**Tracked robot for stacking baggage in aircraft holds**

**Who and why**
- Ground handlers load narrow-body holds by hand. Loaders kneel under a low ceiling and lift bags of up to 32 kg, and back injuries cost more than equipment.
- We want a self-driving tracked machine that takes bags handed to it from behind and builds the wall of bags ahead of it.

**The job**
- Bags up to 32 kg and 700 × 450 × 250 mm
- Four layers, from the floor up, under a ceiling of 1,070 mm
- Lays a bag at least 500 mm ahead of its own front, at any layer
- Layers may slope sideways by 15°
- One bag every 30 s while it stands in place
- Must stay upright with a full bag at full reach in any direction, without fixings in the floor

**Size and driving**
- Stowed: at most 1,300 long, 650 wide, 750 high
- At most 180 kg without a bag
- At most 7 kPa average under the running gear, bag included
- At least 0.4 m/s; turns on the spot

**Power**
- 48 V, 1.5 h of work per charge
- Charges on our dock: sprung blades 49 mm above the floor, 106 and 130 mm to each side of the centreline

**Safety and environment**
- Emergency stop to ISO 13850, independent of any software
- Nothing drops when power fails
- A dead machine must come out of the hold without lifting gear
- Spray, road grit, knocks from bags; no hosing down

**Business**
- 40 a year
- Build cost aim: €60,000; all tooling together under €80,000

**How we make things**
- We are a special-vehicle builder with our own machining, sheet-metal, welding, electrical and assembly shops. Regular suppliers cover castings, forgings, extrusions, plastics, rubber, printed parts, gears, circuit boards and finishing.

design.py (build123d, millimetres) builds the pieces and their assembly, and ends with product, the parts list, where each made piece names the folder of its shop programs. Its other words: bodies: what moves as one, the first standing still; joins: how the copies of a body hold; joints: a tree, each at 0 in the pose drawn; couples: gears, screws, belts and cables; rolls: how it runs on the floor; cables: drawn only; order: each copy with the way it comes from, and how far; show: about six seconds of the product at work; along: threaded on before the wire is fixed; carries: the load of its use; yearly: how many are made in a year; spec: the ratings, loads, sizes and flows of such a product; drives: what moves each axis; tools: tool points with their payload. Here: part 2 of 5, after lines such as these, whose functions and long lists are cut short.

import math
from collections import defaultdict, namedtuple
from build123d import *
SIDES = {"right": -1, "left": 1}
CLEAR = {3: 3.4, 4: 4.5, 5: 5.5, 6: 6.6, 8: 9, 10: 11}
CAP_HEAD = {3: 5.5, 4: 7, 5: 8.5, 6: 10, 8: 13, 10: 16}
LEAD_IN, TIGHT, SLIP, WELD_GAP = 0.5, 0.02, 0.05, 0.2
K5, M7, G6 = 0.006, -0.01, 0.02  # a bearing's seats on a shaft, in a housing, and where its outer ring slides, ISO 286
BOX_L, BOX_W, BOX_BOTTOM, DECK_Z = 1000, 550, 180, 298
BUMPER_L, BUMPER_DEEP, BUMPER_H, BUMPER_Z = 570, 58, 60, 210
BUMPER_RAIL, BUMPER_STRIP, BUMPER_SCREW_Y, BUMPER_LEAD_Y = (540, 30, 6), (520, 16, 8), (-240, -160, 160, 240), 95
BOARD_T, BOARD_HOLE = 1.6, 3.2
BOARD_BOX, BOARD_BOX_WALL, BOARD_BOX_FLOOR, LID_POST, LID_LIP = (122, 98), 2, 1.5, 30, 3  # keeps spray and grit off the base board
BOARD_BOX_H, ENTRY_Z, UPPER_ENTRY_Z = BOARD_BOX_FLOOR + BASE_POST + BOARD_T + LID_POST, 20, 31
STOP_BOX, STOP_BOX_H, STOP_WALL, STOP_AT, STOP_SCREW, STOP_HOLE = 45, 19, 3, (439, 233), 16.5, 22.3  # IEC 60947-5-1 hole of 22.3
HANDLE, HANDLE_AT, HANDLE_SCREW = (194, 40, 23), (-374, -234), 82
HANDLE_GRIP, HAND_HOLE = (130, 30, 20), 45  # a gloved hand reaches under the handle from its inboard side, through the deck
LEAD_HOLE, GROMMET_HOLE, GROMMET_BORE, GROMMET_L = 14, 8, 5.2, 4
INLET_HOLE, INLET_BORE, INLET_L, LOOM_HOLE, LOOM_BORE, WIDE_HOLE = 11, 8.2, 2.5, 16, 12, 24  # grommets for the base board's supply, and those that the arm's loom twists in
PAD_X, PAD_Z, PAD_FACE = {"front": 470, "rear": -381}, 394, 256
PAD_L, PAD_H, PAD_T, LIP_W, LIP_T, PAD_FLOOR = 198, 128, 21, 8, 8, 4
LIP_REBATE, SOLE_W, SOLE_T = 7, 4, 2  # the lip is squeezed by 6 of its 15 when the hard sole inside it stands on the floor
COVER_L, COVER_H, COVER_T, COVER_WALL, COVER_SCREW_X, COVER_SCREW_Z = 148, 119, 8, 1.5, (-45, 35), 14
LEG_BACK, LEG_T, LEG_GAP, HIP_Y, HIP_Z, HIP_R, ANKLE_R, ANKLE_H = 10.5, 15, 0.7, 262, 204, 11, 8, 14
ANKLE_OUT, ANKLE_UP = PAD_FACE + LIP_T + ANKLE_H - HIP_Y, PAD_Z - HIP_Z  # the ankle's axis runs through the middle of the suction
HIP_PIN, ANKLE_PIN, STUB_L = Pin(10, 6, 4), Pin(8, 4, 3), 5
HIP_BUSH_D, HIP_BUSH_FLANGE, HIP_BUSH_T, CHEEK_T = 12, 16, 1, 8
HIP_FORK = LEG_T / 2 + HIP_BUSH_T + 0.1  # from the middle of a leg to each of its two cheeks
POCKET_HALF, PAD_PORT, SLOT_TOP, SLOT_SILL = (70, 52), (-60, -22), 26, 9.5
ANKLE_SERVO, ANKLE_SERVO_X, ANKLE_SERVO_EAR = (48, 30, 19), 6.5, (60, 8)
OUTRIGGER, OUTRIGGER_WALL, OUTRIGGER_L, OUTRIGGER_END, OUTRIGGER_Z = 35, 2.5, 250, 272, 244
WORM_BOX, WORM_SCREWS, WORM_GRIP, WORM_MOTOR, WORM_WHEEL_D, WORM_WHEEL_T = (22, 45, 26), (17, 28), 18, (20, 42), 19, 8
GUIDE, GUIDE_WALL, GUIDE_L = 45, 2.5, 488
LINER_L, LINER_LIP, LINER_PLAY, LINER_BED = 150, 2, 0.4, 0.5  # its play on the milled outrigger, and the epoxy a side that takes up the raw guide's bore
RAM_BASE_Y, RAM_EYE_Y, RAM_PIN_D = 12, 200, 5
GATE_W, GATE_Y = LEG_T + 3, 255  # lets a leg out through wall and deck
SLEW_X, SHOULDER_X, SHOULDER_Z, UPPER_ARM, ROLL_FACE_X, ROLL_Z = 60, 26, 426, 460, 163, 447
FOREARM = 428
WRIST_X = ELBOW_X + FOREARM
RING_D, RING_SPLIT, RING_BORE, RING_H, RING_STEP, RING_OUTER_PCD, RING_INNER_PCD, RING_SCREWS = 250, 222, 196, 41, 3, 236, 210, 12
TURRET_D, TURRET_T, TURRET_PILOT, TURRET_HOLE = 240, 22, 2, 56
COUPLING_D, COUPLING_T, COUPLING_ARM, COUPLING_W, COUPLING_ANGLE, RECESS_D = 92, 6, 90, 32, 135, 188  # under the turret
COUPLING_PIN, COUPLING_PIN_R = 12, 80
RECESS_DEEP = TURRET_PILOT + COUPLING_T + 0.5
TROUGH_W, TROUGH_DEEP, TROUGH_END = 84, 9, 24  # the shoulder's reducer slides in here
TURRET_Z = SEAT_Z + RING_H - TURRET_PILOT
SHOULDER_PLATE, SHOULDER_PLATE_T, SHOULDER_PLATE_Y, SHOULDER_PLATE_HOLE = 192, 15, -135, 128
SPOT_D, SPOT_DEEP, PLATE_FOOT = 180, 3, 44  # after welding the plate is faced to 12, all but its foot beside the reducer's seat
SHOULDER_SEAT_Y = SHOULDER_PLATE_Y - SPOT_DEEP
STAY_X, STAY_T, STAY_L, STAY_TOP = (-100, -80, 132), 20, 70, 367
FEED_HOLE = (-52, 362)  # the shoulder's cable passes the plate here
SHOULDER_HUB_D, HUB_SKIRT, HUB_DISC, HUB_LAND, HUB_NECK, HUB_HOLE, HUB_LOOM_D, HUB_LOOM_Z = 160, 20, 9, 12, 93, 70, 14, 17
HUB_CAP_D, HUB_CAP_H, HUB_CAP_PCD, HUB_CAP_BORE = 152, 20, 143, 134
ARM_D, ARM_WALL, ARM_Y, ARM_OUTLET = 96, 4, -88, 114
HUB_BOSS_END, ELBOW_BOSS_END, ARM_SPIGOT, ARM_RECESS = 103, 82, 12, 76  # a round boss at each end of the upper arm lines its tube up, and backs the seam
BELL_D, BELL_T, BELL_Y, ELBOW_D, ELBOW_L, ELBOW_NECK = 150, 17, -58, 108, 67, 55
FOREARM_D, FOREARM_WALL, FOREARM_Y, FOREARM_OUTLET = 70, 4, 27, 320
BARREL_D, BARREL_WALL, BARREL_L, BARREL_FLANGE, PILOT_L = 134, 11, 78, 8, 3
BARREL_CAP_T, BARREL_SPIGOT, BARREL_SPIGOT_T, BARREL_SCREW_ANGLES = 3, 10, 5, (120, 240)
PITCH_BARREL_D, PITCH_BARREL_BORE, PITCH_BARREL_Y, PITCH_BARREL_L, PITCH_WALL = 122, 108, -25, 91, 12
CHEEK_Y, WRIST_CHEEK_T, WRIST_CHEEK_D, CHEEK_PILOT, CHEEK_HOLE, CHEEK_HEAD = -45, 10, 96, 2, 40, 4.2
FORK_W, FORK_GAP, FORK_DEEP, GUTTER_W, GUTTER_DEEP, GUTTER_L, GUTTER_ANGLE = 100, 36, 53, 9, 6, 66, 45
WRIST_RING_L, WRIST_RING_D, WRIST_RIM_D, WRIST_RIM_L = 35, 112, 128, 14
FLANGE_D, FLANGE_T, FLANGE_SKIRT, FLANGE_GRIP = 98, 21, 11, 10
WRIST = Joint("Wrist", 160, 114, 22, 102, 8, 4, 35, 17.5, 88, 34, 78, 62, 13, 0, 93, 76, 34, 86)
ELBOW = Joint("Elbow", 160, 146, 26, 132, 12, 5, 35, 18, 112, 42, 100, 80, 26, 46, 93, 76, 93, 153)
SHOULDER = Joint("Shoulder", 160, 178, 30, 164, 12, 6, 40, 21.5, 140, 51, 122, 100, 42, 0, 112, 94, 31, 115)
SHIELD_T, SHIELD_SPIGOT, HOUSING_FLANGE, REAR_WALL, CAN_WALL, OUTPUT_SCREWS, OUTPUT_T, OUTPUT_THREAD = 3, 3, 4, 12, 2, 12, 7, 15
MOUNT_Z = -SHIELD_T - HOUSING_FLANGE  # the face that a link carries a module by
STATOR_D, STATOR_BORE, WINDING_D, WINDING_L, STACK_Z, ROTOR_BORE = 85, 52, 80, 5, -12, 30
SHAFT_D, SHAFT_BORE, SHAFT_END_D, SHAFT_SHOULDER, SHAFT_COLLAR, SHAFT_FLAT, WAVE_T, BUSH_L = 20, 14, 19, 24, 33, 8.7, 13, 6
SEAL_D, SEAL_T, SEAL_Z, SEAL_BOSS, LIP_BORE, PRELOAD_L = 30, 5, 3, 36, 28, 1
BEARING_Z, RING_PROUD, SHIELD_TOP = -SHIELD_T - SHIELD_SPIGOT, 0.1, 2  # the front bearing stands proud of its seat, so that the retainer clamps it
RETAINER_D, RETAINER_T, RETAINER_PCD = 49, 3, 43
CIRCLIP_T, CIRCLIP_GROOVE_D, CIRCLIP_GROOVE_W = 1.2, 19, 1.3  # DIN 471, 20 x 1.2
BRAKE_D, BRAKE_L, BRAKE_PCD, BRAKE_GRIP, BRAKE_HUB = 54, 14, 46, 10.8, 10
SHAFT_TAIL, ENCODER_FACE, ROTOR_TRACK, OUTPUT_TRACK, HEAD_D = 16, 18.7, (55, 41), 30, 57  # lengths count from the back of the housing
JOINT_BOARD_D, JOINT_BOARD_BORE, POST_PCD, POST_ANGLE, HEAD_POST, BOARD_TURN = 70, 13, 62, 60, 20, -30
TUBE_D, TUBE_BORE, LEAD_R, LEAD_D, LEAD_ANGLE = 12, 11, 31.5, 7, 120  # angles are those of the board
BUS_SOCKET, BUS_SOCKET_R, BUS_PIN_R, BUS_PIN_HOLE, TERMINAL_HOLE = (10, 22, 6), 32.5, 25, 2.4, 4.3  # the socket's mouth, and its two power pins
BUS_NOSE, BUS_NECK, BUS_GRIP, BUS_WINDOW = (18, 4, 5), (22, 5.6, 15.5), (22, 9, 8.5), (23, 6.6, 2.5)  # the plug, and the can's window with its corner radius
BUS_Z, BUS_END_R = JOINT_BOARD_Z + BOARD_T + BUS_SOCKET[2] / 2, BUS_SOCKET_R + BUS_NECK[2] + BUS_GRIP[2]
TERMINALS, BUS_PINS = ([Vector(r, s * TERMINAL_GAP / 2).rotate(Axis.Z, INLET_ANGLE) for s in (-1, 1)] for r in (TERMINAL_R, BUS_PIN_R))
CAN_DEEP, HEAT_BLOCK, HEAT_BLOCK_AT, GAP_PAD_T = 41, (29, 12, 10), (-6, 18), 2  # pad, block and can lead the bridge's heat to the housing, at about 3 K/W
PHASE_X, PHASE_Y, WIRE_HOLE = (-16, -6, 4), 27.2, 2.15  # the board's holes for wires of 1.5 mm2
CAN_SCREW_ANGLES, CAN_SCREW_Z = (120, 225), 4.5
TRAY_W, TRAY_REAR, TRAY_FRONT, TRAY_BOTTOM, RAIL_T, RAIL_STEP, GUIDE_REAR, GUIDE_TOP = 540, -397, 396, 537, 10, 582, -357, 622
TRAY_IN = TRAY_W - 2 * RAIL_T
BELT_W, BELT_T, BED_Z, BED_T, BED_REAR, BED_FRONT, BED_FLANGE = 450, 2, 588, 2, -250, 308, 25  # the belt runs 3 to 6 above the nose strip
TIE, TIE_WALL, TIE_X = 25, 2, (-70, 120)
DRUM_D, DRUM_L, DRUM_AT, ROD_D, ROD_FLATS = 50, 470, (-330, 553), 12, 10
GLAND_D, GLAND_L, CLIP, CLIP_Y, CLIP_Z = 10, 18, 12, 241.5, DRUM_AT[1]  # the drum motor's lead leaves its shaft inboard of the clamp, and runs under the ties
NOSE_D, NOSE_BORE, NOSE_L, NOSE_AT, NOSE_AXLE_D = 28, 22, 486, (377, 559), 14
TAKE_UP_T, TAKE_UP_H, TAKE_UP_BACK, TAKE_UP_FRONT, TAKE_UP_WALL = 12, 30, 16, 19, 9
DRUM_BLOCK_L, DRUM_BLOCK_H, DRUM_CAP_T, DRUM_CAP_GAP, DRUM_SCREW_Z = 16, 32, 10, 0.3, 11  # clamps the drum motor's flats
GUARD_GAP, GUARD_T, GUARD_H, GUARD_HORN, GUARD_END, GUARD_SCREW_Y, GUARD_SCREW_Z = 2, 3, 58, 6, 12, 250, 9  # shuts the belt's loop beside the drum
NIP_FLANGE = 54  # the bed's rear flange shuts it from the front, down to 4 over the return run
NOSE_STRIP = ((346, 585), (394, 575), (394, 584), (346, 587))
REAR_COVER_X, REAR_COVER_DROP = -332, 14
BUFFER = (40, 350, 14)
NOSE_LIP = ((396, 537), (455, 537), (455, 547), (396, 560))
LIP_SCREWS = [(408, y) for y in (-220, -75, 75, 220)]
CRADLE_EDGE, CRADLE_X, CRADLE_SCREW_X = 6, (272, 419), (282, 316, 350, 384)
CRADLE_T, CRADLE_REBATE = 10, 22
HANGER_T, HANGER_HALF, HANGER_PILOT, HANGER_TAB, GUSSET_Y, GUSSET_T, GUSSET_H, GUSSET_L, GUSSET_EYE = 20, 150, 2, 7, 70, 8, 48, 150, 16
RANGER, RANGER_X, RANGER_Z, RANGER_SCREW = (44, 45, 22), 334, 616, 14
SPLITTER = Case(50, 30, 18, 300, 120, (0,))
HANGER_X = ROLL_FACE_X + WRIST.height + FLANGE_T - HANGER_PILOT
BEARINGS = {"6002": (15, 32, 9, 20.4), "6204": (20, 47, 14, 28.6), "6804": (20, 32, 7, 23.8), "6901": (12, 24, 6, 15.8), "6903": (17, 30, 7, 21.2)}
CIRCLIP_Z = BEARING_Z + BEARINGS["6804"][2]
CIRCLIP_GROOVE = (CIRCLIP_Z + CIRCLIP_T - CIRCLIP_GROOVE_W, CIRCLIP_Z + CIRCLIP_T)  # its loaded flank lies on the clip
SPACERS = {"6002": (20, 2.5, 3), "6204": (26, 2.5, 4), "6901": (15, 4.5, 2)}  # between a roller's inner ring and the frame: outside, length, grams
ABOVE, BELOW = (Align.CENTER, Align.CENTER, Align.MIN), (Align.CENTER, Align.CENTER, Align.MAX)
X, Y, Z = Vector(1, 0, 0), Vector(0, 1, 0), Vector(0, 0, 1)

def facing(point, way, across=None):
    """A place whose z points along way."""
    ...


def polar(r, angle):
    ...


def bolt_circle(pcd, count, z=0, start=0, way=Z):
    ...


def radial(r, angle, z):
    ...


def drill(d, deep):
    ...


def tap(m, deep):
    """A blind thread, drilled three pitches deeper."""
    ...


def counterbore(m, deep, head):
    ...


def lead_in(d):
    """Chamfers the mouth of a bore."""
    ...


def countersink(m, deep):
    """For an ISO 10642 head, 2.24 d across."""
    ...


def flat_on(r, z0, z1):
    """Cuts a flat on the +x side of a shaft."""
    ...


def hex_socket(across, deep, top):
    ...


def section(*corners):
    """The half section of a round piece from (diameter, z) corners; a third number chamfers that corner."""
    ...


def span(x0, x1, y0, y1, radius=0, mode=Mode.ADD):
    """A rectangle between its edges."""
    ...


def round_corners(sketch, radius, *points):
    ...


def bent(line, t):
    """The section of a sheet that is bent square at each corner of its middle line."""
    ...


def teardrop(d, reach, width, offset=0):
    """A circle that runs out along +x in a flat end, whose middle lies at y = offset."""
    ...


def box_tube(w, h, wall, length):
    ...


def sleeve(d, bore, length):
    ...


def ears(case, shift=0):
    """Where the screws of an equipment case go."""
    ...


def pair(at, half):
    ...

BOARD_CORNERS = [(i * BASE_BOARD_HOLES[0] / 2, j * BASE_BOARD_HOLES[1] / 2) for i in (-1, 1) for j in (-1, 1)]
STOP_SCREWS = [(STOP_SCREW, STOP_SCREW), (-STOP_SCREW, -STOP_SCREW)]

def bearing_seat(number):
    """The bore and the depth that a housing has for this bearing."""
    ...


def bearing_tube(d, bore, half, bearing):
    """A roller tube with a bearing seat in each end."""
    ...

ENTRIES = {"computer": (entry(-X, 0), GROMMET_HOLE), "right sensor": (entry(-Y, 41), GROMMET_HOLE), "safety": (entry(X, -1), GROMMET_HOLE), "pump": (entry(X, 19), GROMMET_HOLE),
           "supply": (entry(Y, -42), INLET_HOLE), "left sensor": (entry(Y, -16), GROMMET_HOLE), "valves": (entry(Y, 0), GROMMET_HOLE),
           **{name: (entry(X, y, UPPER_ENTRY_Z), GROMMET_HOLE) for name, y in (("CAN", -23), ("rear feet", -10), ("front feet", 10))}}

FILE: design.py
def make_board_box():
    long, wide = (size - 2 * BOARD_BOX_WALL for size in BOARD_BOX)
    with BuildPart() as box:
        with BuildSketch():
            RectangleRounded(*BOARD_BOX, 3)
        extrude(amount=BOARD_BOX_H)
        with BuildSketch(Plane.XY.offset(BOARD_BOX_FLOOR)):
            RectangleRounded(long, wide, 1)
        extrude(amount=BOARD_BOX_H, mode=Mode.SUBTRACT)
        with Locations(*[(x, y, BOARD_BOX_FLOOR) for x, y in BOARD_CORNERS]):
            drill(CLEAR[3], BOARD_BOX_FLOOR)
        for place, hole in ENTRIES.values():
            with Locations(place):
                drill(hole, BOARD_BOX_WALL)
    return box.part


def make_board_lid():
    """Its lip lies inside the box's rim."""
    long, wide = (size - 2 * BOARD_BOX_WALL - 0.6 for size in BOARD_BOX)
    with BuildPart() as lid:
        with BuildSketch():
            RectangleRounded(*BOARD_BOX, 3)
        extrude(amount=BOARD_BOX_WALL)
        with BuildSketch():
            RectangleRounded(long, wide, 2)
            RectangleRounded(long - 2 * COVER_WALL, wide - 2 * COVER_WALL, 0.5, mode=Mode.SUBTRACT)
        extrude(amount=-LID_LIP)
        with Locations(*[(x, y, BOARD_BOX_WALL) for x, y in BOARD_CORNERS]):
            drill(CLEAR[3], BOARD_BOX_WALL)
    return lid.part


def make_bumper_rail():
    with BuildPart() as rail:
        Box(*BUMPER_RAIL, align=ABOVE)
        with Locations(*[(y, 0, BUMPER_RAIL[2]) for y in BUMPER_SCREW_Y]):
            drill(5, BUMPER_RAIL[2])
        with Locations((BUMPER_LEAD_Y, 0, BUMPER_RAIL[2])):
            drill(GROMMET_HOLE, BUMPER_RAIL[2])
    return rail.part


def make_bumper():
    """Skinned foam over the rail and its switching strip."""
    with BuildPart() as foam:
        Box(BUMPER_L, BUMPER_H, BUMPER_DEEP, align=ABOVE)
        Box(BUMPER_RAIL[0] + 1, BUMPER_RAIL[1], BUMPER_RAIL[2], align=ABOVE, mode=Mode.SUBTRACT)
        Box(BUMPER_STRIP[0] + 4, BUMPER_STRIP[1] + 2, BUMPER_RAIL[2] + BUMPER_STRIP[2] + 0.5, align=ABOVE, mode=Mode.SUBTRACT)
    return foam.part


def make_stop_box():
    with BuildPart() as box:
        Box(STOP_BOX, STOP_BOX, STOP_BOX_H, align=ABOVE)
        Cylinder(17, STOP_BOX_H - STOP_WALL, align=ABOVE, mode=Mode.SUBTRACT)
        with Locations((0, 0, STOP_BOX_H)):
            drill(STOP_HOLE, STOP_WALL)
        with Locations(*[facing((x, y, 0), -Z) for x, y in STOP_SCREWS]):
            drill(2.3, 12)
    return box.part


def make_rescue_handle():
    with BuildPart() as handle:
        Box(*HANDLE, align=ABOVE)
        with BuildSketch(), Locations((0, HANDLE[1] / 2)):
            RectangleRounded(HANDLE_GRIP[0], 2 * HANDLE_GRIP[1], 8.5)
        extrude(amount=HANDLE_GRIP[2], mode=Mode.SUBTRACT)
        with Locations(*[facing((x, y, 0), -Z) for x, y in pair((0, 0), HANDLE_SCREW)]):
            tap(8, 14)
    return handle.part


# ---------------------------------------------------------------- vacuum feet

def make_outrigger():
    """Its four faces are milled to slide. z = 0 is its outer end, in whose slot the stowed leg stands."""
    with BuildPart() as beam:
        with Locations((0, 0, -OUTRIGGER_L / 2)):
            add(box_tube(OUTRIGGER, OUTRIGGER, OUTRIGGER_WALL, OUTRIGGER_L))
        with BuildSketch(Plane.XZ):
            RectangleRounded(2 * HIP_FORK, 2 * (OUTRIGGER_END - GATE_Y), 4.5)
        extrude(amount=OUTRIGGER, both=True, mode=Mode.SUBTRACT)
        with Locations(facing((0, OUTRIGGER / 2, RAM_EYE_Y - OUTRIGGER_END), Y)):
            drill(RAM_PIN_D - TIGHT, OUTRIGGER)
    return beam.part


def make_hip_cheek():
    """Two of them hang under an outrigger and carry the hip pin. x points outboard from the hip and y up; the tail reaches under the guide, and takes the gearmotor."""
    top, end, guide = OUTRIGGER_Z - OUTRIGGER / 2 - HIP_Z, OUTRIGGER_END - HIP_Y, GUIDE_L / 2 + LINER_LIP + 1 - HIP_Y
    tail, low = HIP_R - WORM_BOX[1], WORM_BOX[2] - HIP_R
    with BuildPart() as cheek:
        with BuildSketch() as side:
            Polygon((tail, -HIP_R), (HIP_R, -HIP_R), (HIP_R, low), (end, top), (guide, top), (guide, low), (tail, low), align=None)
            round_corners(side, HIP_R - 1, (HIP_R, -HIP_R))
        extrude(amount=CHEEK_T / 2, both=True)
        with Locations((0, 0, CHEEK_T / 2)):
            drill(HIP_BUSH_D - TIGHT, CHEEK_T)
        with Locations(*[(-x, 0, CHEEK_T / 2) for x in WORM_SCREWS]):
            drill(4, CHEEK_T)
    return cheek.part


def make_leg():
    """x points outboard from the hip and y up. Stowed, it lies flush with the wall and with the pad's cover."""
    wall, cover, eye = BOX_W / 2 - HIP_Y, PAD_FACE + LIP_T + PAD_T + COVER_T - 1 - HIP_Y, ANKLE_OUT
    beam, deck, pad = OUTRIGGER_Z - OUTRIGGER / 2 - HIP_Z, DECK_Z - HIP_Z, PAD_Z - PAD_H / 2 - HIP_Z
    thin, gap = wall - 14, eye + 0.5  # lead and hose run up its inner face
    with BuildPart() as leg:
        with BuildSketch():
            with BuildLine():
                Polyline((eye - ANKLE_R, ANKLE_UP), (eye - ANKLE_R, ANKLE_UP - 4), (gap, ANKLE_UP - 16), (gap, pad - 6), (thin, deck), (thin, beam - 2), polar(HIP_R, 150))
                CenterArc((0, 0), HIP_R, 150, 210)
                Polyline((HIP_R, 0), (wall, beam), (wall, deck - 6), (cover, pad - 10), (cover, ANKLE_UP - 20), (eye + ANKLE_R, ANKLE_UP))
                CenterArc((eye, ANKLE_UP), ANKLE_R, 0, 180)
            make_face()
        extrude(amount=LEG_T / 2, both=True)
        for pin, (x, y), r in ((HIP_PIN, (0, 0), HIP_R), (ANKLE_PIN, (eye, ANKLE_UP), ANKLE_R)):
            with Locations((x, y, LEG_T / 2)):
                drill(pin.d, LEG_T)
            with Locations(facing((x + 2 * r, y, 0), X)):
                drill(pin.dowel - TIGHT, 4 * r)
    return leg.part


LEG_SLOT = (-LEG_BACK - LEG_T / 2 - LEG_GAP, -LEG_BACK + LEG_T / 2 + LEG_GAP)
SERVO_SCREWS = [(ANKLE_SERVO_X + ANKLE_SERVO_EAR[0], s * ANKLE_SERVO_EAR[1]) for s in (-1, 1)]


def pad(hand):
    """z = 0 is the floor of its recess. The leg lies in a fork in its back; beside it a pocket holds the ankle servo, and the slack of hose and lead."""
    (right, top), near, far = POCKET_HALF, LEG_SLOT[1] + CHEEK_T, LEG_SLOT[0] - CHEEK_T
    ledge, half = ANKLE_SERVO_X + ANKLE_SERVO[0] + STUB_L + 1.3, ANKLE_SERVO[1] / 2 + 4
    inside = (PAD_L - 2 * LIP_W, PAD_H - 2 * LIP_W)
    with BuildPart() as body:
        with BuildSketch(Plane.XY.offset(LIP_REBATE)):
            Rectangle(PAD_L, PAD_H)
        extrude(amount=PAD_T - LIP_REBATE)
        with BuildSketch(Plane.XY.offset(-SOLE_T)):
            RectangleRounded(*inside, 1)
        extrude(amount=SOLE_T + LIP_REBATE)
        with BuildSketch():
            RectangleRounded(inside[0] - 2 * SOLE_W, inside[1] - 2 * SOLE_W, 8.5)
        extrude(amount=-SOLE_T, mode=Mode.SUBTRACT)
        with BuildSketch(Plane.XY.offset(PAD_FLOOR)) as pocket:
            span(-right, right, -top, top)
            span(far, near, -half, top, mode=Mode.SUBTRACT)
            span(ledge, right, -half, half, mode=Mode.SUBTRACT)
            span(*LEG_SLOT, -top, SLOT_TOP)
            fillet([v for v in pocket.vertices() if abs(v.Y + half) > 0.1 or v.X > near + 0.1], 4.5)
        extrude(amount=PAD_T, mode=Mode.SUBTRACT)
        with BuildSketch(Plane.XY.offset(SLOT_SILL)):
            span(*LEG_SLOT, -PAD_H, 0)
        extrude(amount=PAD_T, mode=Mode.SUBTRACT)
        with Locations(facing((-PAD_L / 2, 0, ANKLE_H), -X)):
            drill(ANKLE_PIN.d + SLIP, PAD_L / 2 + near)
        with Locations(*[(x, y, PAD_T) for x, y in SERVO_SCREWS]):
            tap(3, 7)
        with Locations((*PAD_PORT, PAD_FLOOR)):
            drill(5, PAD_FLOOR)
        with Locations(*[facing((x, -PAD_H / 2, COVER_SCREW_Z), -Y) for x in COVER_SCREW_X]):
            drill(CLEAR[3], PAD_H / 2 - top)
        if hand > 0:
            mirror(about=Plane.YZ, mode=Mode.REPLACE)
    return body.part


def make_right_pad():
    return pad(SIDES["right"])


def make_left_pad():
    return pad(SIDES["left"])


def pad_cover(hand):
    """The raised plate on the back of a pad; two lugs reach into the pocket and are screwed from below."""
    top = POCKET_HALF[1]
    with BuildPart() as cover:
        Box(COVER_L, COVER_H, COVER_T, align=ABOVE)
        with BuildSketch():
            Rectangle(COVER_L - 2 * COVER_WALL, COVER_H - 2 * COVER_WALL)
            span(LEG_SLOT[0] - COVER_WALL, LEG_SLOT[1] + COVER_WALL, -COVER_H, SLOT_TOP + COVER_WALL, mode=Mode.SUBTRACT)
        extrude(amount=COVER_T - COVER_WALL, mode=Mode.SUBTRACT)
        with BuildSketch():
            span(*LEG_SLOT, -COVER_H, SLOT_TOP)
        extrude(amount=COVER_T, mode=Mode.SUBTRACT)
        with Locations(*[(x, 6 - top, COVER_T) for x in COVER_SCREW_X]):
            Box(10, 12, COVER_T + PAD_T - COVER_SCREW_Z + 5, align=BELOW)
        with Locations(*[facing((x, -top, COVER_SCREW_Z - PAD_T), -Y) for x in COVER_SCREW_X]):
            drill(2.3, 12)
        if hand > 0:
            mirror(about=Plane.YZ, mode=Mode.REPLACE)
    return cover.part


def make_right_pad_cover():
    return pad_cover(SIDES["right"])


def make_left_pad_cover():
    return pad_cover(SIDES["left"])


def make_pad_lip():
    """Soft EPDM sponge with closed cells, 20 kPa at a quarter's squeeze: 150 N bring the sole down."""
    with BuildPart() as lip:
        with BuildSketch(Plane.XY.offset(LIP_REBATE)):
            Rectangle(PAD_L, PAD_H)
            RectangleRounded(PAD_L - 2 * LIP_W, PAD_H - 2 * LIP_W, 1, mode=Mode.SUBTRACT)
        extrude(amount=-LIP_REBATE - LIP_T)
    return lip.part


def leg_pin(size, half):
    """Dowelled in the leg at z = 0, and borne on both sides of it. Its socket takes a servo's hexagon stub, which passes only torque."""
    d = size.d - TIGHT
    with BuildPart() as pin:
        revolve(section((0, -half), (d, -half, LEAD_IN), (d, half, 0.3), (0, half)), Axis.Z)
        hex_socket(size.hexagon + SLIP, STUB_L + 0.5, half)
        with Locations((0, 0, half)):
            drill(size.hexagon, STUB_L + 2)
        with Locations(facing((d, 0, 0), X)):
            drill(size.dowel - TIGHT, 2 * d)
    return pin.part


def make_hip_pin():
    return leg_pin(HIP_PIN, HIP_FORK + CHEEK_T - 0.5)


def make_ankle_pin():
    return leg_pin(ANKLE_PIN, ANKLE_SERVO_X + LEG_BACK - 0.5)


# ---------------------------------------------------------------- joint modules

def ring_screws(joint, z=0, way=Z):
    """The screws that hold a module in its link; the shoulder's stand on the clock's hours."""
    return bolt_circle(joint.ring_pcd, joint.screws, z, 0 if joint is SHOULDER else 180 / joint.screws, way)


def output_screws(joint, z=0, way=Z):
    return bolt_circle(joint.out_pcd, OUTPUT_SCREWS, z, 0 if joint is WRIST else 180 / OUTPUT_SCREWS, way)


def floor_z(joint):
    """The floor of the motor's room, where its rear bearing begins."""
    return STACK_Z - joint.stack - WINDING_L - 1 - joint.room


def back_z(joint):
    """The back of the motor housing, which carries brake and board."""
    return floor_z(joint) - REAR_WALL


def wave_z(joint):
    return joint.height - OUTPUT_T - 1 - WAVE_T


def behind(joint, distance=0):
    """The place of the board and what goes with it, so far behind the housing; z points backward."""
    return Pos(0, 0, back_z(joint) - distance) * Rot(180, 0, 0) * Rot(0, 0, BOARD_TURN)


def board_posts(joint, distance=0):
    return [behind(joint, distance) * place for place in bolt_circle(POST_PCD, 3, 0, POST_ANGLE)]


def lead_hole(joint):
    return behind(joint) * Pos(*polar(LEAD_R, LEAD_ANGLE))


def inlet(joint, r):
    """A place on the plug's axis; z points outward."""
    return facing((-r, 0, back_z(joint) - BUS_Z), -X, Y)


def motor_housing(joint):
    """The rear bearing slides in its seat, on a wave spring."""
    floor, back, spigot = floor_z(joint), back_z(joint), joint.can_d - 2 * CAN_WALL
    seat, wide = BEARINGS["6804"][1] + G6, BEARINGS["6804"][2] + PRELOAD_L
    pilot = [(SHOULDER_PLATE_HOLE - SLIP, MOUNT_Z), (SHOULDER_PLATE_HOLE - SLIP, MOUNT_Z - PILOT_L, LEAD_IN), (joint.body_d, MOUNT_Z - PILOT_L)] if joint is SHOULDER else [(joint.body_d, MOUNT_Z)]
    with BuildPart() as housing:
        revolve(section((STATOR_D + SLIP, -SHIELD_T, LEAD_IN), (joint.ring_d, -SHIELD_T), (joint.ring_d, MOUNT_Z, LEAD_IN), *pilot, (joint.body_d, -joint.can_from, 1),
                        (spigot - SLIP, -joint.can_from), (spigot - SLIP, back, LEAD_IN), (LIP_BORE, back), (LIP_BORE, floor - wide), (seat, floor - wide), (seat, floor, LEAD_IN),
                        (WINDING_D + 1, floor), (WINDING_D + 1, STACK_Z - joint.stack), (STATOR_D + SLIP, STACK_Z - joint.stack)), Axis.Z)
        with Locations(*ring_screws(joint, -SHIELD_T)):
            drill(CLEAR[joint.m], HOUSING_FLANGE)
        with Locations(*board_posts(joint), *bolt_circle(BRAKE_PCD, 3, back, 0, -Z)):
            tap(3, 7.5)
        with Locations(lead_hole(joint)):
            drill(LEAD_D, REAR_WALL)
        with Locations(*[radial(spigot / 2, angle, back + CAN_SCREW_Z) for angle in CAN_SCREW_ANGLES]):
            tap(3, 5.5)
    return housing.part


def end_shield(joint):
    """Lies between housing and reducer, centres both, and holds the shaft seal and the front bearing, which locates the rotor both ways."""
    seat, under = bearing_seat("6804")[0], BEARING_Z + RING_PROUD
    with BuildPart() as shield:
        revolve(section((seat, under, LEAD_IN), (STATOR_D, under, LEAD_IN), (STATOR_D, -SHIELD_T), (joint.ring_d, -SHIELD_T), (joint.ring_d, 0), (joint.cup - SLIP, 0),
                        (joint.cup - SLIP, SHIELD_TOP, LEAD_IN), (SEAL_BOSS, SHIELD_TOP), (SEAL_BOSS, SEAL_Z + SEAL_T, LEAD_IN), (SEAL_D, SEAL_Z + SEAL_T, LEAD_IN),
                        (SEAL_D, SEAL_Z), (LIP_BORE, SEAL_Z), (LIP_BORE, CIRCLIP_Z), (seat, CIRCLIP_Z)), Axis.Z)
        with Locations(*ring_screws(joint)):
            drill(CLEAR[joint.m], SHIELD_T)
        with Locations(*bolt_circle(RETAINER_PCD, 3, SHIELD_TOP)):
            drill(CLEAR[3], SHIELD_TOP - under)
    return shield.part


def make_bearing_retainer():
    """z = 0 lies on the front bearing's outer ring. It takes the wave generator's thrust toward the motor."""
    with BuildPart() as ring:
        with BuildSketch():
            Circle(RETAINER_D / 2)
            Circle(LIP_BORE / 2, mode=Mode.SUBTRACT)
        extrude(amount=-RETAINER_T)
        with Locations(*bolt_circle(RETAINER_PCD, 3)):
            drill(3, RETAINER_T)
    return ring.part


def shaft_rear_z(joint):
    return back_z(joint) - SHAFT_TAIL


def rotor_shaft(joint):
    """A flat on each end drives the wave generator and the brake's wheel. The front bearing sits between a shoulder and a circlip."""
    floor, front, rear = floor_z(joint), wave_z(joint) + WAVE_T, shaft_rear_z(joint)
    end, journal, seat, neck = SHAFT_END_D - SLIP, SHAFT_D + K5, ROTOR_BORE - SLIP, BEARING_Z - RETAINER_T - 0.5
    rotor, past = STACK_Z + 1, back_z(joint) - 1
    with BuildPart() as shaft:
        revolve(section((SHAFT_BORE, front), (end, front, LEAD_IN), (end, wave_z(joint)), (journal, wave_z(joint)), (journal, BEARING_Z), (SHAFT_SHOULDER - 0.5, BEARING_Z),
                        (SHAFT_SHOULDER - 0.5, neck), (SHAFT_COLLAR, neck, LEAD_IN), (SHAFT_COLLAR, rotor), (seat, rotor), (seat, rotor - joint.stack - 2, LEAD_IN),
                        (SHAFT_SHOULDER - 0.5, rotor - joint.stack - 2), (SHAFT_SHOULDER - 0.5, floor), (journal, floor), (journal, past, 0.2), (end, past),
                        (end, rear, LEAD_IN), (SHAFT_BORE, rear)), Axis.Z)
        revolve(section(*[(CIRCLIP_GROOVE_D, z) for z in CIRCLIP_GROOVE], *[(SHAFT_SHOULDER, z) for z in CIRCLIP_GROOVE[::-1]]), Axis.Z, mode=Mode.SUBTRACT)
        flat_on(SHAFT_FLAT - SLIP / 2, wave_z(joint), front)
        flat_on(SHAFT_FLAT - SLIP / 2, rear, past)
    return shaft.part


def cable_tube(joint):
    """Turns with the output, shields the loom from the rotor, and brings the output's angle back to the board."""
    return sleeve(TUBE_D, TUBE_BORE, joint.height - back_z(joint) + ENCODER_FACE)


def end_can(joint):
    """z = 0 is its mouth."""
    length, bore, back = joint.can_to - joint.can_from, joint.can_d - 2 * CAN_WALL, back_z(joint) + joint.can_from
    with BuildPart() as can:
        revolve(section((bore, 0, LEAD_IN), (joint.can_d, 0), (joint.can_d, -length, LEAD_IN), (0, -length), (0, back - CAN_DEEP), (bore, back - CAN_DEEP)), Axis.Z)
        with Locations(*[radial(joint.can_d / 2, angle, back + CAN_SCREW_Z) for angle in CAN_SCREW_ANGLES]):
            drill(CLEAR[3], 2 * CAN_WALL)
        with BuildSketch(Plane(Pos(0, 0, joint.can_from) * inlet(joint, BUS_SOCKET_R))):  # for the loom's plug
            RectangleRounded(*BUS_WINDOW)
        extrude(amount=joint.can_d / 2, mode=Mode.SUBTRACT)
    return can.part


def make_heat_block():
    """Bonded to a can's bare floor with heat-conducting epoxy, in a template that keys into the window."""
    with BuildPart() as block:
        Box(*HEAT_BLOCK, align=BELOW)
    return block.part


def make_shoulder_motor_housing():
    return motor_housing(SHOULDER)


def make_elbow_motor_housing():
    return motor_housing(ELBOW)


def make_wrist_motor_housing():
    return motor_housing(WRIST)


def make_shoulder_end_shield():
    return end_shield(SHOULDER)


def make_elbow_end_shield():
    return end_shield(ELBOW)


def make_wrist_end_shield():
    return end_shield(WRIST)


def make_shoulder_rotor_shaft():
    return rotor_shaft(SHOULDER)


def make_elbow_rotor_shaft():
    return rotor_shaft(ELBOW)


def make_wrist_rotor_shaft():
    return rotor_shaft(WRIST)


def make_shoulder_cable_tube():
    return cable_tube(SHOULDER)


def make_elbow_cable_tube():
    return cable_tube(ELBOW)


def make_wrist_cable_tube():
    return cable_tube(WRIST)


def make_shoulder_end_can():
    return end_can(SHOULDER)


def make_elbow_end_can():
    return end_can(ELBOW)


def make_wrist_end_can():
    return end_can(WRIST)


def make_joint_board():
    with BuildPart() as board:
        with BuildSketch():
            Circle(JOINT_BOARD_D / 2)
            Circle(JOINT_BOARD_BORE / 2, mode=Mode.SUBTRACT)
            with PolarLocations(POST_PCD / 2, 3, POST_ANGLE):
                Circle(BOARD_HOLE / 2, mode=Mode.SUBTRACT)
            with Locations(*[(x, PHASE_Y) for x in PHASE_X]):
                Circle(WIRE_HOLE / 2, mode=Mode.SUBTRACT)
            with Locations(*TERMINALS):
                Circle(TERMINAL_HOLE / 2, mode=Mode.SUBTRACT)
            with Locations(*BUS_PINS):
                Circle(BUS_PIN_HOLE / 2, mode=Mode.SUBTRACT)
        extrude(amount=BOARD_T)
    return board.part

# ---------------------------------------------------------------- arm links

def make_turret():
    """A disc with a wing for the shoulder plate; z = 0 is its underside."""
    rear, front = STAY_X[0] - STAY_T / 2 - SLEW_X, STAY_X[-1] + STAY_T / 2 - SLEW_X
    inner, r = SHOULDER_PLATE_Y - SHOULDER_PLATE_T + STAY_L, TURRET_D / 2
    with BuildPart() as turret:
        with BuildSketch() as plan:
            Circle(r)
            span(rear, front, SHOULDER_PLATE_Y, inner)
            round_corners(plan, 12, (-math.sqrt(r**2 - inner**2), inner), (front, -math.sqrt(r**2 - front**2)))
        extrude(amount=TURRET_T)
        Cylinder(RING_SPLIT / 2, TURRET_PILOT, align=ABOVE, mode=Mode.SUBTRACT)
        Cylinder(RECESS_D / 2, RECESS_DEEP, align=ABOVE, mode=Mode.SUBTRACT)
        with BuildSketch(Plane.XY.offset(TURRET_T)), Locations((SHOULDER_X - SLEW_X, 0)):
            span(-TROUGH_W / 2, TROUGH_W / 2, -TURRET_D, TROUGH_END, 12)
        extrude(amount=-TROUGH_DEEP, mode=Mode.SUBTRACT)
        with Locations((0, 0, TURRET_T)):
            drill(TURRET_HOLE, TURRET_T)
        with Locations((*polar(COUPLING_PIN_R, COUPLING_ANGLE), TURRET_T)):
            drill(COUPLING_PIN - TIGHT, TURRET_T)
        with Locations(*bolt_circle(RING_INNER_PCD, RING_SCREWS, TURRET_T, 180 / RING_SCREWS)):
            counterbore(6, TURRET_T, 16)
    return turret.part


def make_slew_coupling():
    """Screwed to the slew's output. Its fork turns the turret by one dowel, which is free along the radius and the axis: only the slewing ring centres and carries the turret."""
    with BuildPart() as fork:
        with BuildSketch():
            add(teardrop(COUPLING_D, COUPLING_ARM, COUPLING_W))
            with Locations((COUPLING_ARM, 0)):
                SlotCenterToCenter(2 * (COUPLING_ARM - COUPLING_PIN_R + 3), COUPLING_PIN + TIGHT, mode=Mode.SUBTRACT)
        extrude(amount=COUPLING_T)
        with Locations((0, 0, COUPLING_T)):
            drill(LOOM_HOLE, COUPLING_T)
        with Locations(*[Rot(0, 0, -COUPLING_ANGLE) * place for place in output_screws(WRIST, COUPLING_T)]):
            countersink(WRIST.m, COUPLING_T)
    return fork.part


def make_shoulder_plate():
    """z = 0 is the inner face of its foot, which is welded to the turret; y points down."""
    half = SHOULDER_PLATE / 2
    with BuildPart() as plate:
        Box(SHOULDER_PLATE, SHOULDER_PLATE, SHOULDER_PLATE_T, align=BELOW)
        with BuildSketch():
            Circle(SPOT_D / 2)
            span(-half, half, -half, half - PLATE_FOOT)
        extrude(amount=-SPOT_DEEP, mode=Mode.SUBTRACT)
        drill(SHOULDER_PLATE_HOLE, SHOULDER_PLATE_T)
        with Locations(*ring_screws(SHOULDER)):
            drill(SHOULDER.m, SHOULDER_PLATE_T)
        with Locations((FEED_HOLE[0] - SHOULDER_X, SHOULDER_Z - FEED_HOLE[1])):
            drill(LOOM_HOLE, SHOULDER_PLATE_T)
    return plate.part


def make_shoulder_stay():
    """Sits over the edge of the turret's wing; x = 0 is that edge and y = 0 the turret's underside."""
    top = STAY_TOP - TURRET_Z
    with BuildPart() as stay:
        with BuildSketch():
            span(-SHOULDER_PLATE_T, STAY_L - SHOULDER_PLATE_T, 0, top)
            span(0, STAY_L, 0, TURRET_T, mode=Mode.SUBTRACT)
        extrude(amount=STAY_T / 2, both=True)
    return stay.part


HUB_AXIS, ELBOW_AXIS = ARM_Y - (SHOULDER_SEAT_Y - MOUNT_Z + SHOULDER.height), ARM_Y - BELL_Y  # where the upper arm's axis lies in its two ends


def arm_boss(z, root, end):
    """Runs along x from root to end, where the tube butts on it over a spigot."""
    spigot, tip = ARM_D - 2 * ARM_WALL - WELD_GAP, end + ARM_SPIGOT
    with BuildPart() as boss:
        revolve(section((0, root), (ARM_D, root), (ARM_D, end), (spigot, end), (spigot, tip, LEAD_IN), (ARM_RECESS, tip), (ARM_RECESS, end), (0, end)), Axis.Z)
    with Locations(facing((0, 0, z), X, Y)):
        add(boss.part)


def make_shoulder_hub():
    """z = 0 lies on the reducer's output, x points along the upper arm. The land that the screws bear on centres the cap."""
    with BuildPart() as hub:
        with BuildSketch(Plane.XY.offset(-HUB_SKIRT)):
            add(teardrop(SHOULDER_HUB_D, HUB_NECK, ARM_D + 2))
        extrude(amount=HUB_SKIRT + HUB_DISC)
        Cylinder(HUB_CAP_BORE / 2 - WELD_GAP, HUB_LAND, align=ABOVE)
        arm_boss(HUB_AXIS, HUB_NECK, HUB_BOSS_END)
        drill(SHOULDER.out_d + SLIP, HUB_SKIRT)
        with Locations(facing((0, 0, -HUB_SKIRT), -Z)):
            lead_in(SHOULDER.out_d + SLIP)
        with Locations((0, 0, HUB_LAND)):
            drill(HUB_HOLE, HUB_LAND)
        with Locations(*output_screws(SHOULDER, HUB_LAND)):
            drill(CLEAR[SHOULDER.m], HUB_LAND)
        with Locations(*bolt_circle(HUB_CAP_PCD, 3, HUB_DISC, 60)):
            tap(3, 7)
        with Locations(facing((HUB_BOSS_END, 0, HUB_LOOM_Z), X)):
            drill(HUB_LOOM_D, HUB_BOSS_END - HUB_NECK)
    return hub.part


def make_hub_cap():
    with BuildPart() as cap:
        revolve(section((HUB_CAP_BORE, 0, LEAD_IN), (HUB_CAP_D, 0), (HUB_CAP_D, HUB_CAP_H, 1), (0, HUB_CAP_H), (0, HUB_CAP_H - CAN_WALL), (HUB_CAP_BORE, HUB_CAP_H - CAN_WALL)), Axis.Z)
        with Locations(*bolt_circle(HUB_CAP_PCD, 3, HUB_CAP_H, 60)):
            countersink(3, HUB_CAP_H)
        with BuildSketch():  # a notch, so that it lifts off over the loom
            span(0, HUB_CAP_D, -HUB_LOOM_D / 2, HUB_LOOM_D / 2)
        extrude(amount=HUB_LOOM_D, mode=Mode.SUBTRACT)
    return cap.part


def make_upper_arm_tube():
    """z = 0 is its end at the elbow, and x points up."""
    with BuildPart() as tube:
        add(sleeve(ARM_D, ARM_D - 2 * ARM_WALL, UPPER_ARM - HUB_BOSS_END - ELBOW_BOSS_END))
        with Locations(radial(ARM_D / 2, 0, ARM_OUTLET - ELBOW_BOSS_END)):  # the loom comes out here
            drill(LOOM_HOLE, 3 * ARM_WALL)
    return tube.part


def make_elbow_housing():
    """z = 0 is the face that the module is screwed to; x points back to the shoulder."""
    with BuildPart() as housing:
        with BuildSketch():
            add(teardrop(ELBOW_D, ELBOW_NECK, ARM_D))
        extrude(amount=-ELBOW_L)
        with BuildSketch():
            Circle(BELL_D / 2)
            span(ELBOW_NECK, BELL_D, -BELL_D, BELL_D, mode=Mode.SUBTRACT)
        extrude(amount=-BELL_T)
        arm_boss(ELBOW_AXIS, ELBOW_NECK, ELBOW_BOSS_END)
        Box(BELL_D, BELL_D, ARM_D, align=ABOVE, mode=Mode.SUBTRACT)  # room for the reducer
        drill(ELBOW.body_d + SLIP, ELBOW_L)
        lead_in(ELBOW.body_d + SLIP)
        with Locations(*ring_screws(ELBOW)):
            tap(ELBOW.m, 11.5)
    return housing.part


ELBOW_OUT_Y = BELL_Y - MOUNT_Z + ELBOW.height


def make_elbow_barrel():
    """z = 0 lies on the elbow's output, x points along the forearm."""
    bore = BARREL_D - 2 * BARREL_WALL
    with BuildPart() as barrel:
        revolve(section((50, 0), (ELBOW.out_d + SLIP, 0), (ELBOW.out_d + SLIP, -PILOT_L, LEAD_IN), (BARREL_D, -PILOT_L, LEAD_IN), (BARREL_D, BARREL_L),
                        (bore, BARREL_L, LEAD_IN), (bore, BARREL_FLANGE), (50, BARREL_FLANGE, LEAD_IN)), Axis.Z)
        with Locations(*output_screws(ELBOW, BARREL_FLANGE)):
            drill(CLEAR[ELBOW.m], BARREL_FLANGE)
        with Locations(radial(BARREL_D / 2, 0, FOREARM_Y - ELBOW_OUT_Y)):
            drill(WIDE_HOLE, 2 * BARREL_WALL)
        with Locations(*[radial(BARREL_D / 2, angle, BARREL_L - BARREL_SPIGOT / 2) for angle in BARREL_SCREW_ANGLES]):
            drill(CLEAR[3], 2 * BARREL_WALL)
    return barrel.part


def make_barrel_cap():
    spigot, bore = BARREL_D - 2 * BARREL_WALL - 2 * SLIP, BARREL_D - 2 * (BARREL_WALL + BARREL_SPIGOT_T)
    with BuildPart() as cap:
        revolve(section((0, BARREL_CAP_T), (BARREL_D, BARREL_CAP_T, 1), (BARREL_D, 0), (spigot, 0), (spigot, -BARREL_SPIGOT, 1), (bore, -BARREL_SPIGOT), (bore, 0), (0, 0)), Axis.Z)
        with Locations(*[radial(spigot / 2, angle, -BARREL_SPIGOT / 2) for angle in BARREL_SCREW_ANGLES]):
            drill(3, 2 * BARREL_SPIGOT_T)
    return cap.part


FOREARM_TIPS = (math.sqrt(BARREL_D**2 - FOREARM_D**2) / 2 + 3, FOREARM - math.sqrt(PITCH_BARREL_D**2 - FOREARM_D**2) / 2 - 3)


def make_forearm_tube():
    """Along x from the elbow's axis, and coped at both ends to the barrels."""
    with BuildPart() as tube:
        with BuildSketch(Plane.YZ.offset(FOREARM_TIPS[0])):
            Circle(FOREARM_D / 2)
            Circle(FOREARM_D / 2 - FOREARM_WALL, mode=Mode.SUBTRACT)
        extrude(amount=FOREARM_TIPS[1] - FOREARM_TIPS[0])
        for x, d in ((0, BARREL_D), (FOREARM, PITCH_BARREL_D)):
            with Locations((x, 0, FOREARM_D)):
                drill(d + WELD_GAP / 2, 2 * FOREARM_D)
        with Locations((FOREARM_OUTLET, 0, FOREARM_D / 2)):
            drill(LOOM_HOLE, 3 * FOREARM_WALL)
    return tube.part


PITCH_FACE_Y = CHEEK_Y + WRIST_CHEEK_T - CHEEK_PILOT + WRIST.height


def make_pitch_barrel():
    """z = 0 is the face that the module is screwed to."""
    mouth, bore, seat = PITCH_FACE_Y - MOUNT_Z - PITCH_BARREL_Y, WRIST.ring_d + 1, WRIST.body_d + SLIP
    with BuildPart() as barrel:
        revolve(section((seat, 0, LEAD_IN), (bore, 0), (bore, mouth, LEAD_IN), (PITCH_BARREL_D, mouth, LEAD_IN), (PITCH_BARREL_D, mouth - PITCH_BARREL_L, LEAD_IN),
                        (PITCH_BARREL_BORE, mouth - PITCH_BARREL_L, LEAD_IN), (PITCH_BARREL_BORE, -PITCH_WALL), (seat, -PITCH_WALL)), Axis.Z)
        with Locations(*ring_screws(WRIST)):
            drill(WRIST.m, PITCH_WALL)
        with Locations(*[radial(PITCH_BARREL_D / 2, angle, back_z(WRIST) + CAN_SCREW_Z - MOUNT_Z) for angle in CAN_SCREW_ANGLES]):  # the can's screws pass here
            drill(7, PITCH_WALL)
    return barrel.part


CHEEK_L = ROLL_FACE_X + MOUNT_Z - WRIST_RING_L - WRIST_X


def make_wrist_cheek():
    """Joins the output of the wrist's pitch to the ring of its roll, and forks round the roll's can. z = 0 is its outer face, and y points down."""
    fork = SHOULDER_Z - ROLL_Z
    with BuildPart() as cheek:
        with BuildSketch():
            add(teardrop(WRIST_CHEEK_D, CHEEK_L, FORK_W, fork))
            Circle(CHEEK_HOLE / 2, mode=Mode.SUBTRACT)
            with Locations((CHEEK_L, fork)):
                SlotOverall(2 * FORK_DEEP, FORK_GAP, mode=Mode.SUBTRACT)
        extrude(amount=WRIST_CHEEK_T)
        with Locations((0, 0, WRIST_CHEEK_T)):
            drill(WRIST.out_d + SLIP, CHEEK_PILOT)
        with Locations(*output_screws(WRIST, 0, -Z)):
            counterbore(WRIST.m, WRIST_CHEEK_T, CHEEK_HEAD)
        with BuildSketch():  # the loom's gutter
            Rectangle(GUTTER_L, GUTTER_W, GUTTER_ANGLE, align=(Align.MIN, Align.CENTER))
        extrude(amount=GUTTER_DEEP, mode=Mode.SUBTRACT)
    return cheek.part


def make_wrist_ring():
    """z = 0 is the face that the roll module is screwed to."""
    bore, rim = WRIST.body_d + SLIP, WRIST_RIM_L - WRIST_RING_L
    with BuildPart() as ring:
        revolve(section((bore, 0, LEAD_IN), (WRIST_RING_D, 0), (WRIST_RING_D, rim), (WRIST_RIM_D, rim, LEAD_IN), (WRIST_RIM_D, -WRIST_RING_L, LEAD_IN),
                        (bore + 2, -WRIST_RING_L, LEAD_IN), (bore + 2, rim), (bore, rim)), Axis.Z)
        with Locations(*ring_screws(WRIST)):
            tap(WRIST.m, 13)
    return ring.part


def make_tool_flange():
    """z = 0 lies on the roll's output."""
    with BuildPart() as flange:
        revolve(section((WRIST.out_d + SLIP, 0), (WRIST.out_d + SLIP, -FLANGE_SKIRT, LEAD_IN), (FLANGE_D, -FLANGE_SKIRT, LEAD_IN), (FLANGE_D, FLANGE_T, LEAD_IN),
                        (24, FLANGE_T, LEAD_IN), (24, FLANGE_T - 5), (60, FLANGE_T - 5), (60, 0)), Axis.Z)
        with Locations(*output_screws(WRIST, FLANGE_T)):
            counterbore(WRIST.m, FLANGE_T, FLANGE_T - FLANGE_GRIP)
    return flange.part


# ---------------------------------------------------------------- tray

CRADLE_Z = TRAY_BOTTOM - CRADLE_T


def make_hanger():
    """Hangs the tray on the upper half of the tool flange; the origin is the roll axis."""
    top, tab = CRADLE_Z - ROLL_Z, FLANGE_D / 2 + 5
    with BuildPart() as hanger:
        with BuildSketch() as face:
            Polygon((-HANGER_HALF, top), (-HANGER_HALF, top - 16), (-tab, 14), (-tab, -HANGER_TAB), (tab, -HANGER_TAB), (tab, 14), (HANGER_HALF, top - 16), (HANGER_HALF, top), align=None)
            round_corners(face, 20, (-tab, 14), (tab, 14))
            Circle(26, mode=Mode.SUBTRACT)
        extrude(amount=HANGER_T)
        Cylinder((FLANGE_D + SLIP) / 2, HANGER_PILOT, align=ABOVE, mode=Mode.SUBTRACT)
        with Locations(*output_screws(WRIST, HANGER_T)[:OUTPUT_SCREWS // 2 + 1]):
            counterbore(WRIST.m, HANGER_T, 9)
    return hanger.part


def make_gusset():
    with BuildPart() as gusset:
        with BuildSketch():
            Polygon((0, 0), (0, -GUSSET_H), (10, -GUSSET_H), (GUSSET_L, -8), (GUSSET_L, 0), align=None)
            with Locations((GUSSET_EYE, -GUSSET_EYE)):
                Circle(LOOM_HOLE / 2, mode=Mode.SUBTRACT)
        extrude(amount=GUSSET_T / 2, both=True)
    return gusset.part


CRADLE_SCREWS = [(x, s * (TRAY_W - RAIL_T) / 2) for x in CRADLE_SCREW_X for s in (-1, 1)]


def make_cradle():
    """The plate under the front of the tray; z = 0 is its underside."""
    half, (rear, front) = TRAY_W / 2, CRADLE_X
    with BuildPart() as plate:
        with BuildSketch():
            side = [(front, half), (rear, half), (rear, half - 40), (HANGER_X, HANGER_HALF + 15)]
            Polygon(*side, *[(x, -y) for x, y in side[::-1]], align=None)
            span(rear - 10, front - 35, 18 - GUSSET_Y, GUSSET_Y - 18, 15, Mode.SUBTRACT)
        extrude(amount=CRADLE_T)
        with BuildSketch():
            for s in (-1, 1):
                span(HANGER_X, front, s * (half - CRADLE_REBATE), s * half)
        extrude(amount=CRADLE_T - CRADLE_EDGE, mode=Mode.SUBTRACT)
        with Locations(*[facing((x, y, z), -Z) for screws, z in ((CRADLE_SCREWS, CRADLE_T - CRADLE_EDGE), (LIP_SCREWS, 0)) for x, y in screws]):
            countersink(5, CRADLE_T)
        with Locations(*[facing((x, y, 0), -Z) for x, y in ears(SPLITTER)]):
            drill(4, CRADLE_T)
    return plate.part


def make_tray_rail():
    with BuildPart() as rail:
        with BuildSketch():
            span(TRAY_REAR, TRAY_FRONT, TRAY_BOTTOM, RAIL_STEP)
            span(GUIDE_REAR, TRAY_FRONT, TRAY_BOTTOM, GUIDE_TOP)
        extrude(amount=RAIL_T / 2, both=True)
        with Locations(*[facing((x, TRAY_BOTTOM, 0), -Y) for x in CRADLE_SCREW_X]):
            tap(5, 12)
        with Locations(*[facing((x, y, 0), Y) for x, y in pair((RANGER_X, GUIDE_TOP), RANGER_SCREW)]):
            tap(3, 7)
    return rail.part


BED_LINE = [(BED_REAR + BED_T / 2, BED_Z - NIP_FLANGE), (BED_REAR + BED_T / 2, BED_Z - BED_T / 2), (BED_FRONT - BED_T / 2, BED_Z - BED_T / 2), (BED_FRONT - BED_T / 2, BED_Z - BED_FLANGE)]
REAR_COVER_LINE = [(TRAY_REAR + BED_T / 2, RAIL_STEP - REAR_COVER_DROP), (TRAY_REAR + BED_T / 2, RAIL_STEP + BED_T / 2), (REAR_COVER_X, RAIL_STEP + BED_T / 2)]
TAKE_UP_Y, ROD_STEP = (TRAY_IN - TAKE_UP_T) / 2, TRAY_IN / 2 - TAKE_UP_T - 0.5
GUARD_SCREWS = [facing((BED_REAR + BED_T, s * GUARD_SCREW_Y, DRUM_AT[1] + k * GUARD_SCREW_Z), X) for s in (-1, 1) for k in (-1, 1)]
DRUM_LEAD = facing((BED_REAR + BED_T, CLIP_Y, CLIP_Z), X)


def make_slider_bed():
    with BuildPart() as bed:
        extrude(bent(BED_LINE, BED_T), TRAY_IN / 2, both=True)
        with Locations(*GUARD_SCREWS):
            drill(CLEAR[3], BED_T)
        with Locations(DRUM_LEAD):
            drill(GROMMET_HOLE, BED_T)
    return bed.part


def make_rear_cover():
    with BuildPart() as cover:
        extrude(bent(REAR_COVER_LINE, BED_T), TRAY_IN / 2, both=True)
    return cover.part


def make_nose_strip():
    """A wedge that falls away from the belt; stiff enough to carry a bag without touching it."""
    with BuildPart() as strip:
        with BuildSketch(Plane.XZ):
            Polygon(*NOSE_STRIP, align=None)
        extrude(amount=TRAY_IN / 2, both=True)
    return strip.part


def make_tray_tie():
    return box_tube(TIE, TIE, TIE_WALL, TRAY_IN)


def make_take_up_block():
    """The nose roller's axle slides in its slot, and a screw along x draws it out against the belt. It is set with the nose lip off."""
    with BuildPart() as block:
        with BuildSketch():
            span(-TAKE_UP_BACK, TAKE_UP_FRONT, -TAKE_UP_H / 2, TAKE_UP_H / 2)
            span(-2 * TAKE_UP_BACK, TAKE_UP_FRONT - TAKE_UP_WALL, -ROD_FLATS / 2 - 0.2, ROD_FLATS / 2 + 0.2, 2, Mode.SUBTRACT)
        extrude(amount=TAKE_UP_T / 2, both=True)
        with Locations(facing((TAKE_UP_FRONT, 0, 0), X)):
            countersink(4, TAKE_UP_WALL)
    return block.part


def make_drum_block():
    """The origin is the drum's axis. The belt pulls one flat of the shaft onto the floor of the notch, and the cap squeezes the other: the flats bear all the motor's torque."""
    flat, half = ROD_FLATS / 2, ROD_D / 2 + SLIP
    with BuildPart() as block:
        with BuildSketch():
            span(DRUM_CAP_GAP - flat, DRUM_BLOCK_L, -DRUM_BLOCK_H / 2, DRUM_BLOCK_H / 2)
            span(-ROD_D, flat, -half, half, mode=Mode.SUBTRACT)
        extrude(amount=TAKE_UP_T / 2, both=True)
        with Locations(*[facing((DRUM_CAP_GAP - flat, s * DRUM_SCREW_Z, 0), -X) for s in (-1, 1)]):
            tap(5, 14)
    return block.part


def make_drum_cap():
    """z = 0 lies on the shaft's flat. Its screws, at 4 N m, squeeze it with 8 kN; the motor's peak torque asks 1 kN."""
    with BuildPart() as cap:
        Box(DRUM_BLOCK_H, TAKE_UP_T - 1, DRUM_CAP_T, align=ABOVE)
        with Locations(*over(DRUM_CAP_T, pair((0, 0), DRUM_SCREW_Z))):
            drill(CLEAR[5], DRUM_CAP_T)
    return cap.part


def make_nip_guard():
    """The origin is the middle of the drum, and z points outboard. Its cheek shuts the side of the belt's loop from the drum to the bed, so that nothing reaches
    the nip of either run; two shelves fill the lane out to the rail."""
    cheek, end, rail = BELT_W / 2 + GUARD_GAP, BED_REAR - DRUM_AT[0], TRAY_IN / 2 - 0.5
    with BuildPart() as guard:
        with BuildSketch(Plane.XY.offset(cheek)):
            span(GUARD_HORN, end, -GUARD_H / 2, GUARD_H / 2)
        extrude(amount=GUARD_T)
        with BuildSketch(Plane.XY.offset(cheek)):
            span(GUARD_HORN, end, -DRUM_BLOCK_H / 2, DRUM_BLOCK_H / 2)
            span(0, end - GUARD_END, GUARD_T - DRUM_BLOCK_H / 2, DRUM_BLOCK_H / 2 - GUARD_T, mode=Mode.SUBTRACT)
        extrude(amount=rail - cheek)
        Cylinder(DRUM_D / 2 + GUARD_GAP, rail, align=ABOVE, mode=Mode.SUBTRACT)
        with Locations(facing((end, 0, CLIP_Y), X)):
            drill(GROMMET_HOLE + 1, GUARD_END)
        with Locations(*[facing((end, s * GUARD_SCREW_Z, GUARD_SCREW_Y), X) for s in (-1, 1)]):
            drill(2.3, GUARD_END)
    return guard.part


def make_nose_roller():
    return bearing_tube(NOSE_D, NOSE_BORE, NOSE_L / 2, "6901")


def make_nose_axle():
    journal, shoulder, end = ROD_D + K5, NOSE_L / 2 - BEARINGS["6901"][2], TRAY_IN / 2 - 0.5
    upper = [(NOSE_AXLE_D, shoulder), (journal, shoulder), (journal, ROD_STEP, 0.3), (ROD_FLATS, ROD_STEP), (ROD_FLATS, end, LEAD_IN), (0, end)]
    with BuildPart() as axle:
        revolve(section(*upper, *[(c[0], -c[1], *c[2:]) for c in upper[::-1]]), Axis.Z)
        with Locations(*[facing((ROD_D, 0, s * TAKE_UP_Y), X) for s in (-1, 1)]):
            drill(4, 2 * ROD_D)
    return axle.part


def make_nose_lip():
    with BuildPart() as lip:
        with BuildSketch(Plane.XZ):
            Polygon(*NOSE_LIP, align=None)
        extrude(amount=TRAY_W / 2, both=True)
        with Locations(*[facing((x, y, TRAY_BOTTOM), -Z) for x, y in LIP_SCREWS]):
            tap(5, 12)
    return lip.part


def make_bag_buffer():
    with BuildPart() as buffer:
        Box(*BUFFER, align=ABOVE)
    return buffer.part


# ---------------------------------------------------------------- bought units

def make_cap_screw(m, length, head=None):
    """ISO 4762, or DIN 7984 with a low head."""
    head = head or m
    with BuildPart() as screw:
        revolve(section((0, -length), (m, -length, 0.1 * m), (m, 0), (CAP_HEAD[m], 0), (CAP_HEAD[m], head, 0.1 * m), (0, head)), Axis.Z)
        hex_socket(0.75 * m, 0.55 * head, head)
    return screw.part


def make_countersunk_screw(m, length):
    with BuildPart() as screw:
        revolve(section((0, -length), (m, -length, 0.1 * m), (m, -0.62 * m), (2.24 * m, 0), (0, 0)), Axis.Z)
        hex_socket(0.62 * m, 0.44 * m, 0)
    return screw.part


def make_button_screw(m, length):
    with BuildPart() as screw:
        revolve(section((0, -length), (m, -length, 0.1 * m), (m, 0), (1.9 * m, 0), (1.75 * m, 0.22 * m), (0.8 * m, 0.55 * m), (0, 0.55 * m)), Axis.Z)
        hex_socket(0.6 * m, 0.35 * m, 0.55 * m)
    return screw.part


def make_tapping_screw(length):
    with BuildPart() as screw:
        revolve(section((0, -length), (2.9, -length, 0.8), (2.9, 0), (5.6, 0), (5.6, 2.2, 0.8), (0, 2.2)), Axis.Z)
    return screw.part


def make_set_screw(m, length):
    with BuildPart() as screw:
        revolve(section((0, -length), (m, -length, 0.12 * m), (m, 0), (0, 0)), Axis.Z)
        hex_socket(m / 2, 0.4 * length, 0)
    return screw.part


def hexagon(across, height, bore=0, stud=None):
    """A nut; with stud (size, length), a bolt."""
    with BuildPart() as part:
        with BuildSketch():
            RegularPolygon(across / 2, 6, major_radius=False)
        extrude(amount=height)
        if stud:
            Cylinder(stud[0] / 2, stud[1], align=BELOW)
        if bore:
            with Locations((0, 0, height)):
                drill(bore, height)
    return part.part


def make_standoff(height):
    with BuildPart() as post:
        add(hexagon(5.5, height, stud=(3, 6)))
        with Locations((0, 0, height)):
            drill(3, min(height - 0.5, 8))
    return post.part


def make_dowel(d, length):
    with BuildPart() as pin:
        revolve(section((0, 0), (d, 0, 0.1 * d), (d, length, 0.1 * d), (0, length)), Axis.Z)
    return pin.part


def make_inner_ring(number):
    bore, _, wide, split = BEARINGS[number]
    with BuildPart() as ring:
        add(sleeve(split, bore, wide))
        with Locations((0, 0, wide / 3)):
            add(sleeve(split + 2, split, wide / 3))
    return ring.part


def make_outer_ring(number):
    _, outside, wide, split = BEARINGS[number]
    with BuildPart() as ring:
        revolve(section((split + 0.2, 0), (outside, 0, 0.3), (outside, wide, 0.3), (split + 0.2, wide)), Axis.Z)
        with Locations((0, 0, wide / 2)):
            Cylinder(split / 2 + 1.1, wide / 3 + 0.2, mode=Mode.SUBTRACT)
    return ring.part


def make_spacer(number):
    d, length, _ = SPACERS[number]
    return sleeve(d, BEARINGS[number][0] + 0.1, length)


def make_circlip():
    with BuildPart() as clip:
        add(sleeve(CIRCLIP_GROOVE_D + 4.6, CIRCLIP_GROOVE_D, CIRCLIP_T))
        Box(SHAFT_D, 3, 2 * CIRCLIP_T, align=(Align.MIN, Align.CENTER, Align.MIN), mode=Mode.SUBTRACT)
    return clip.part
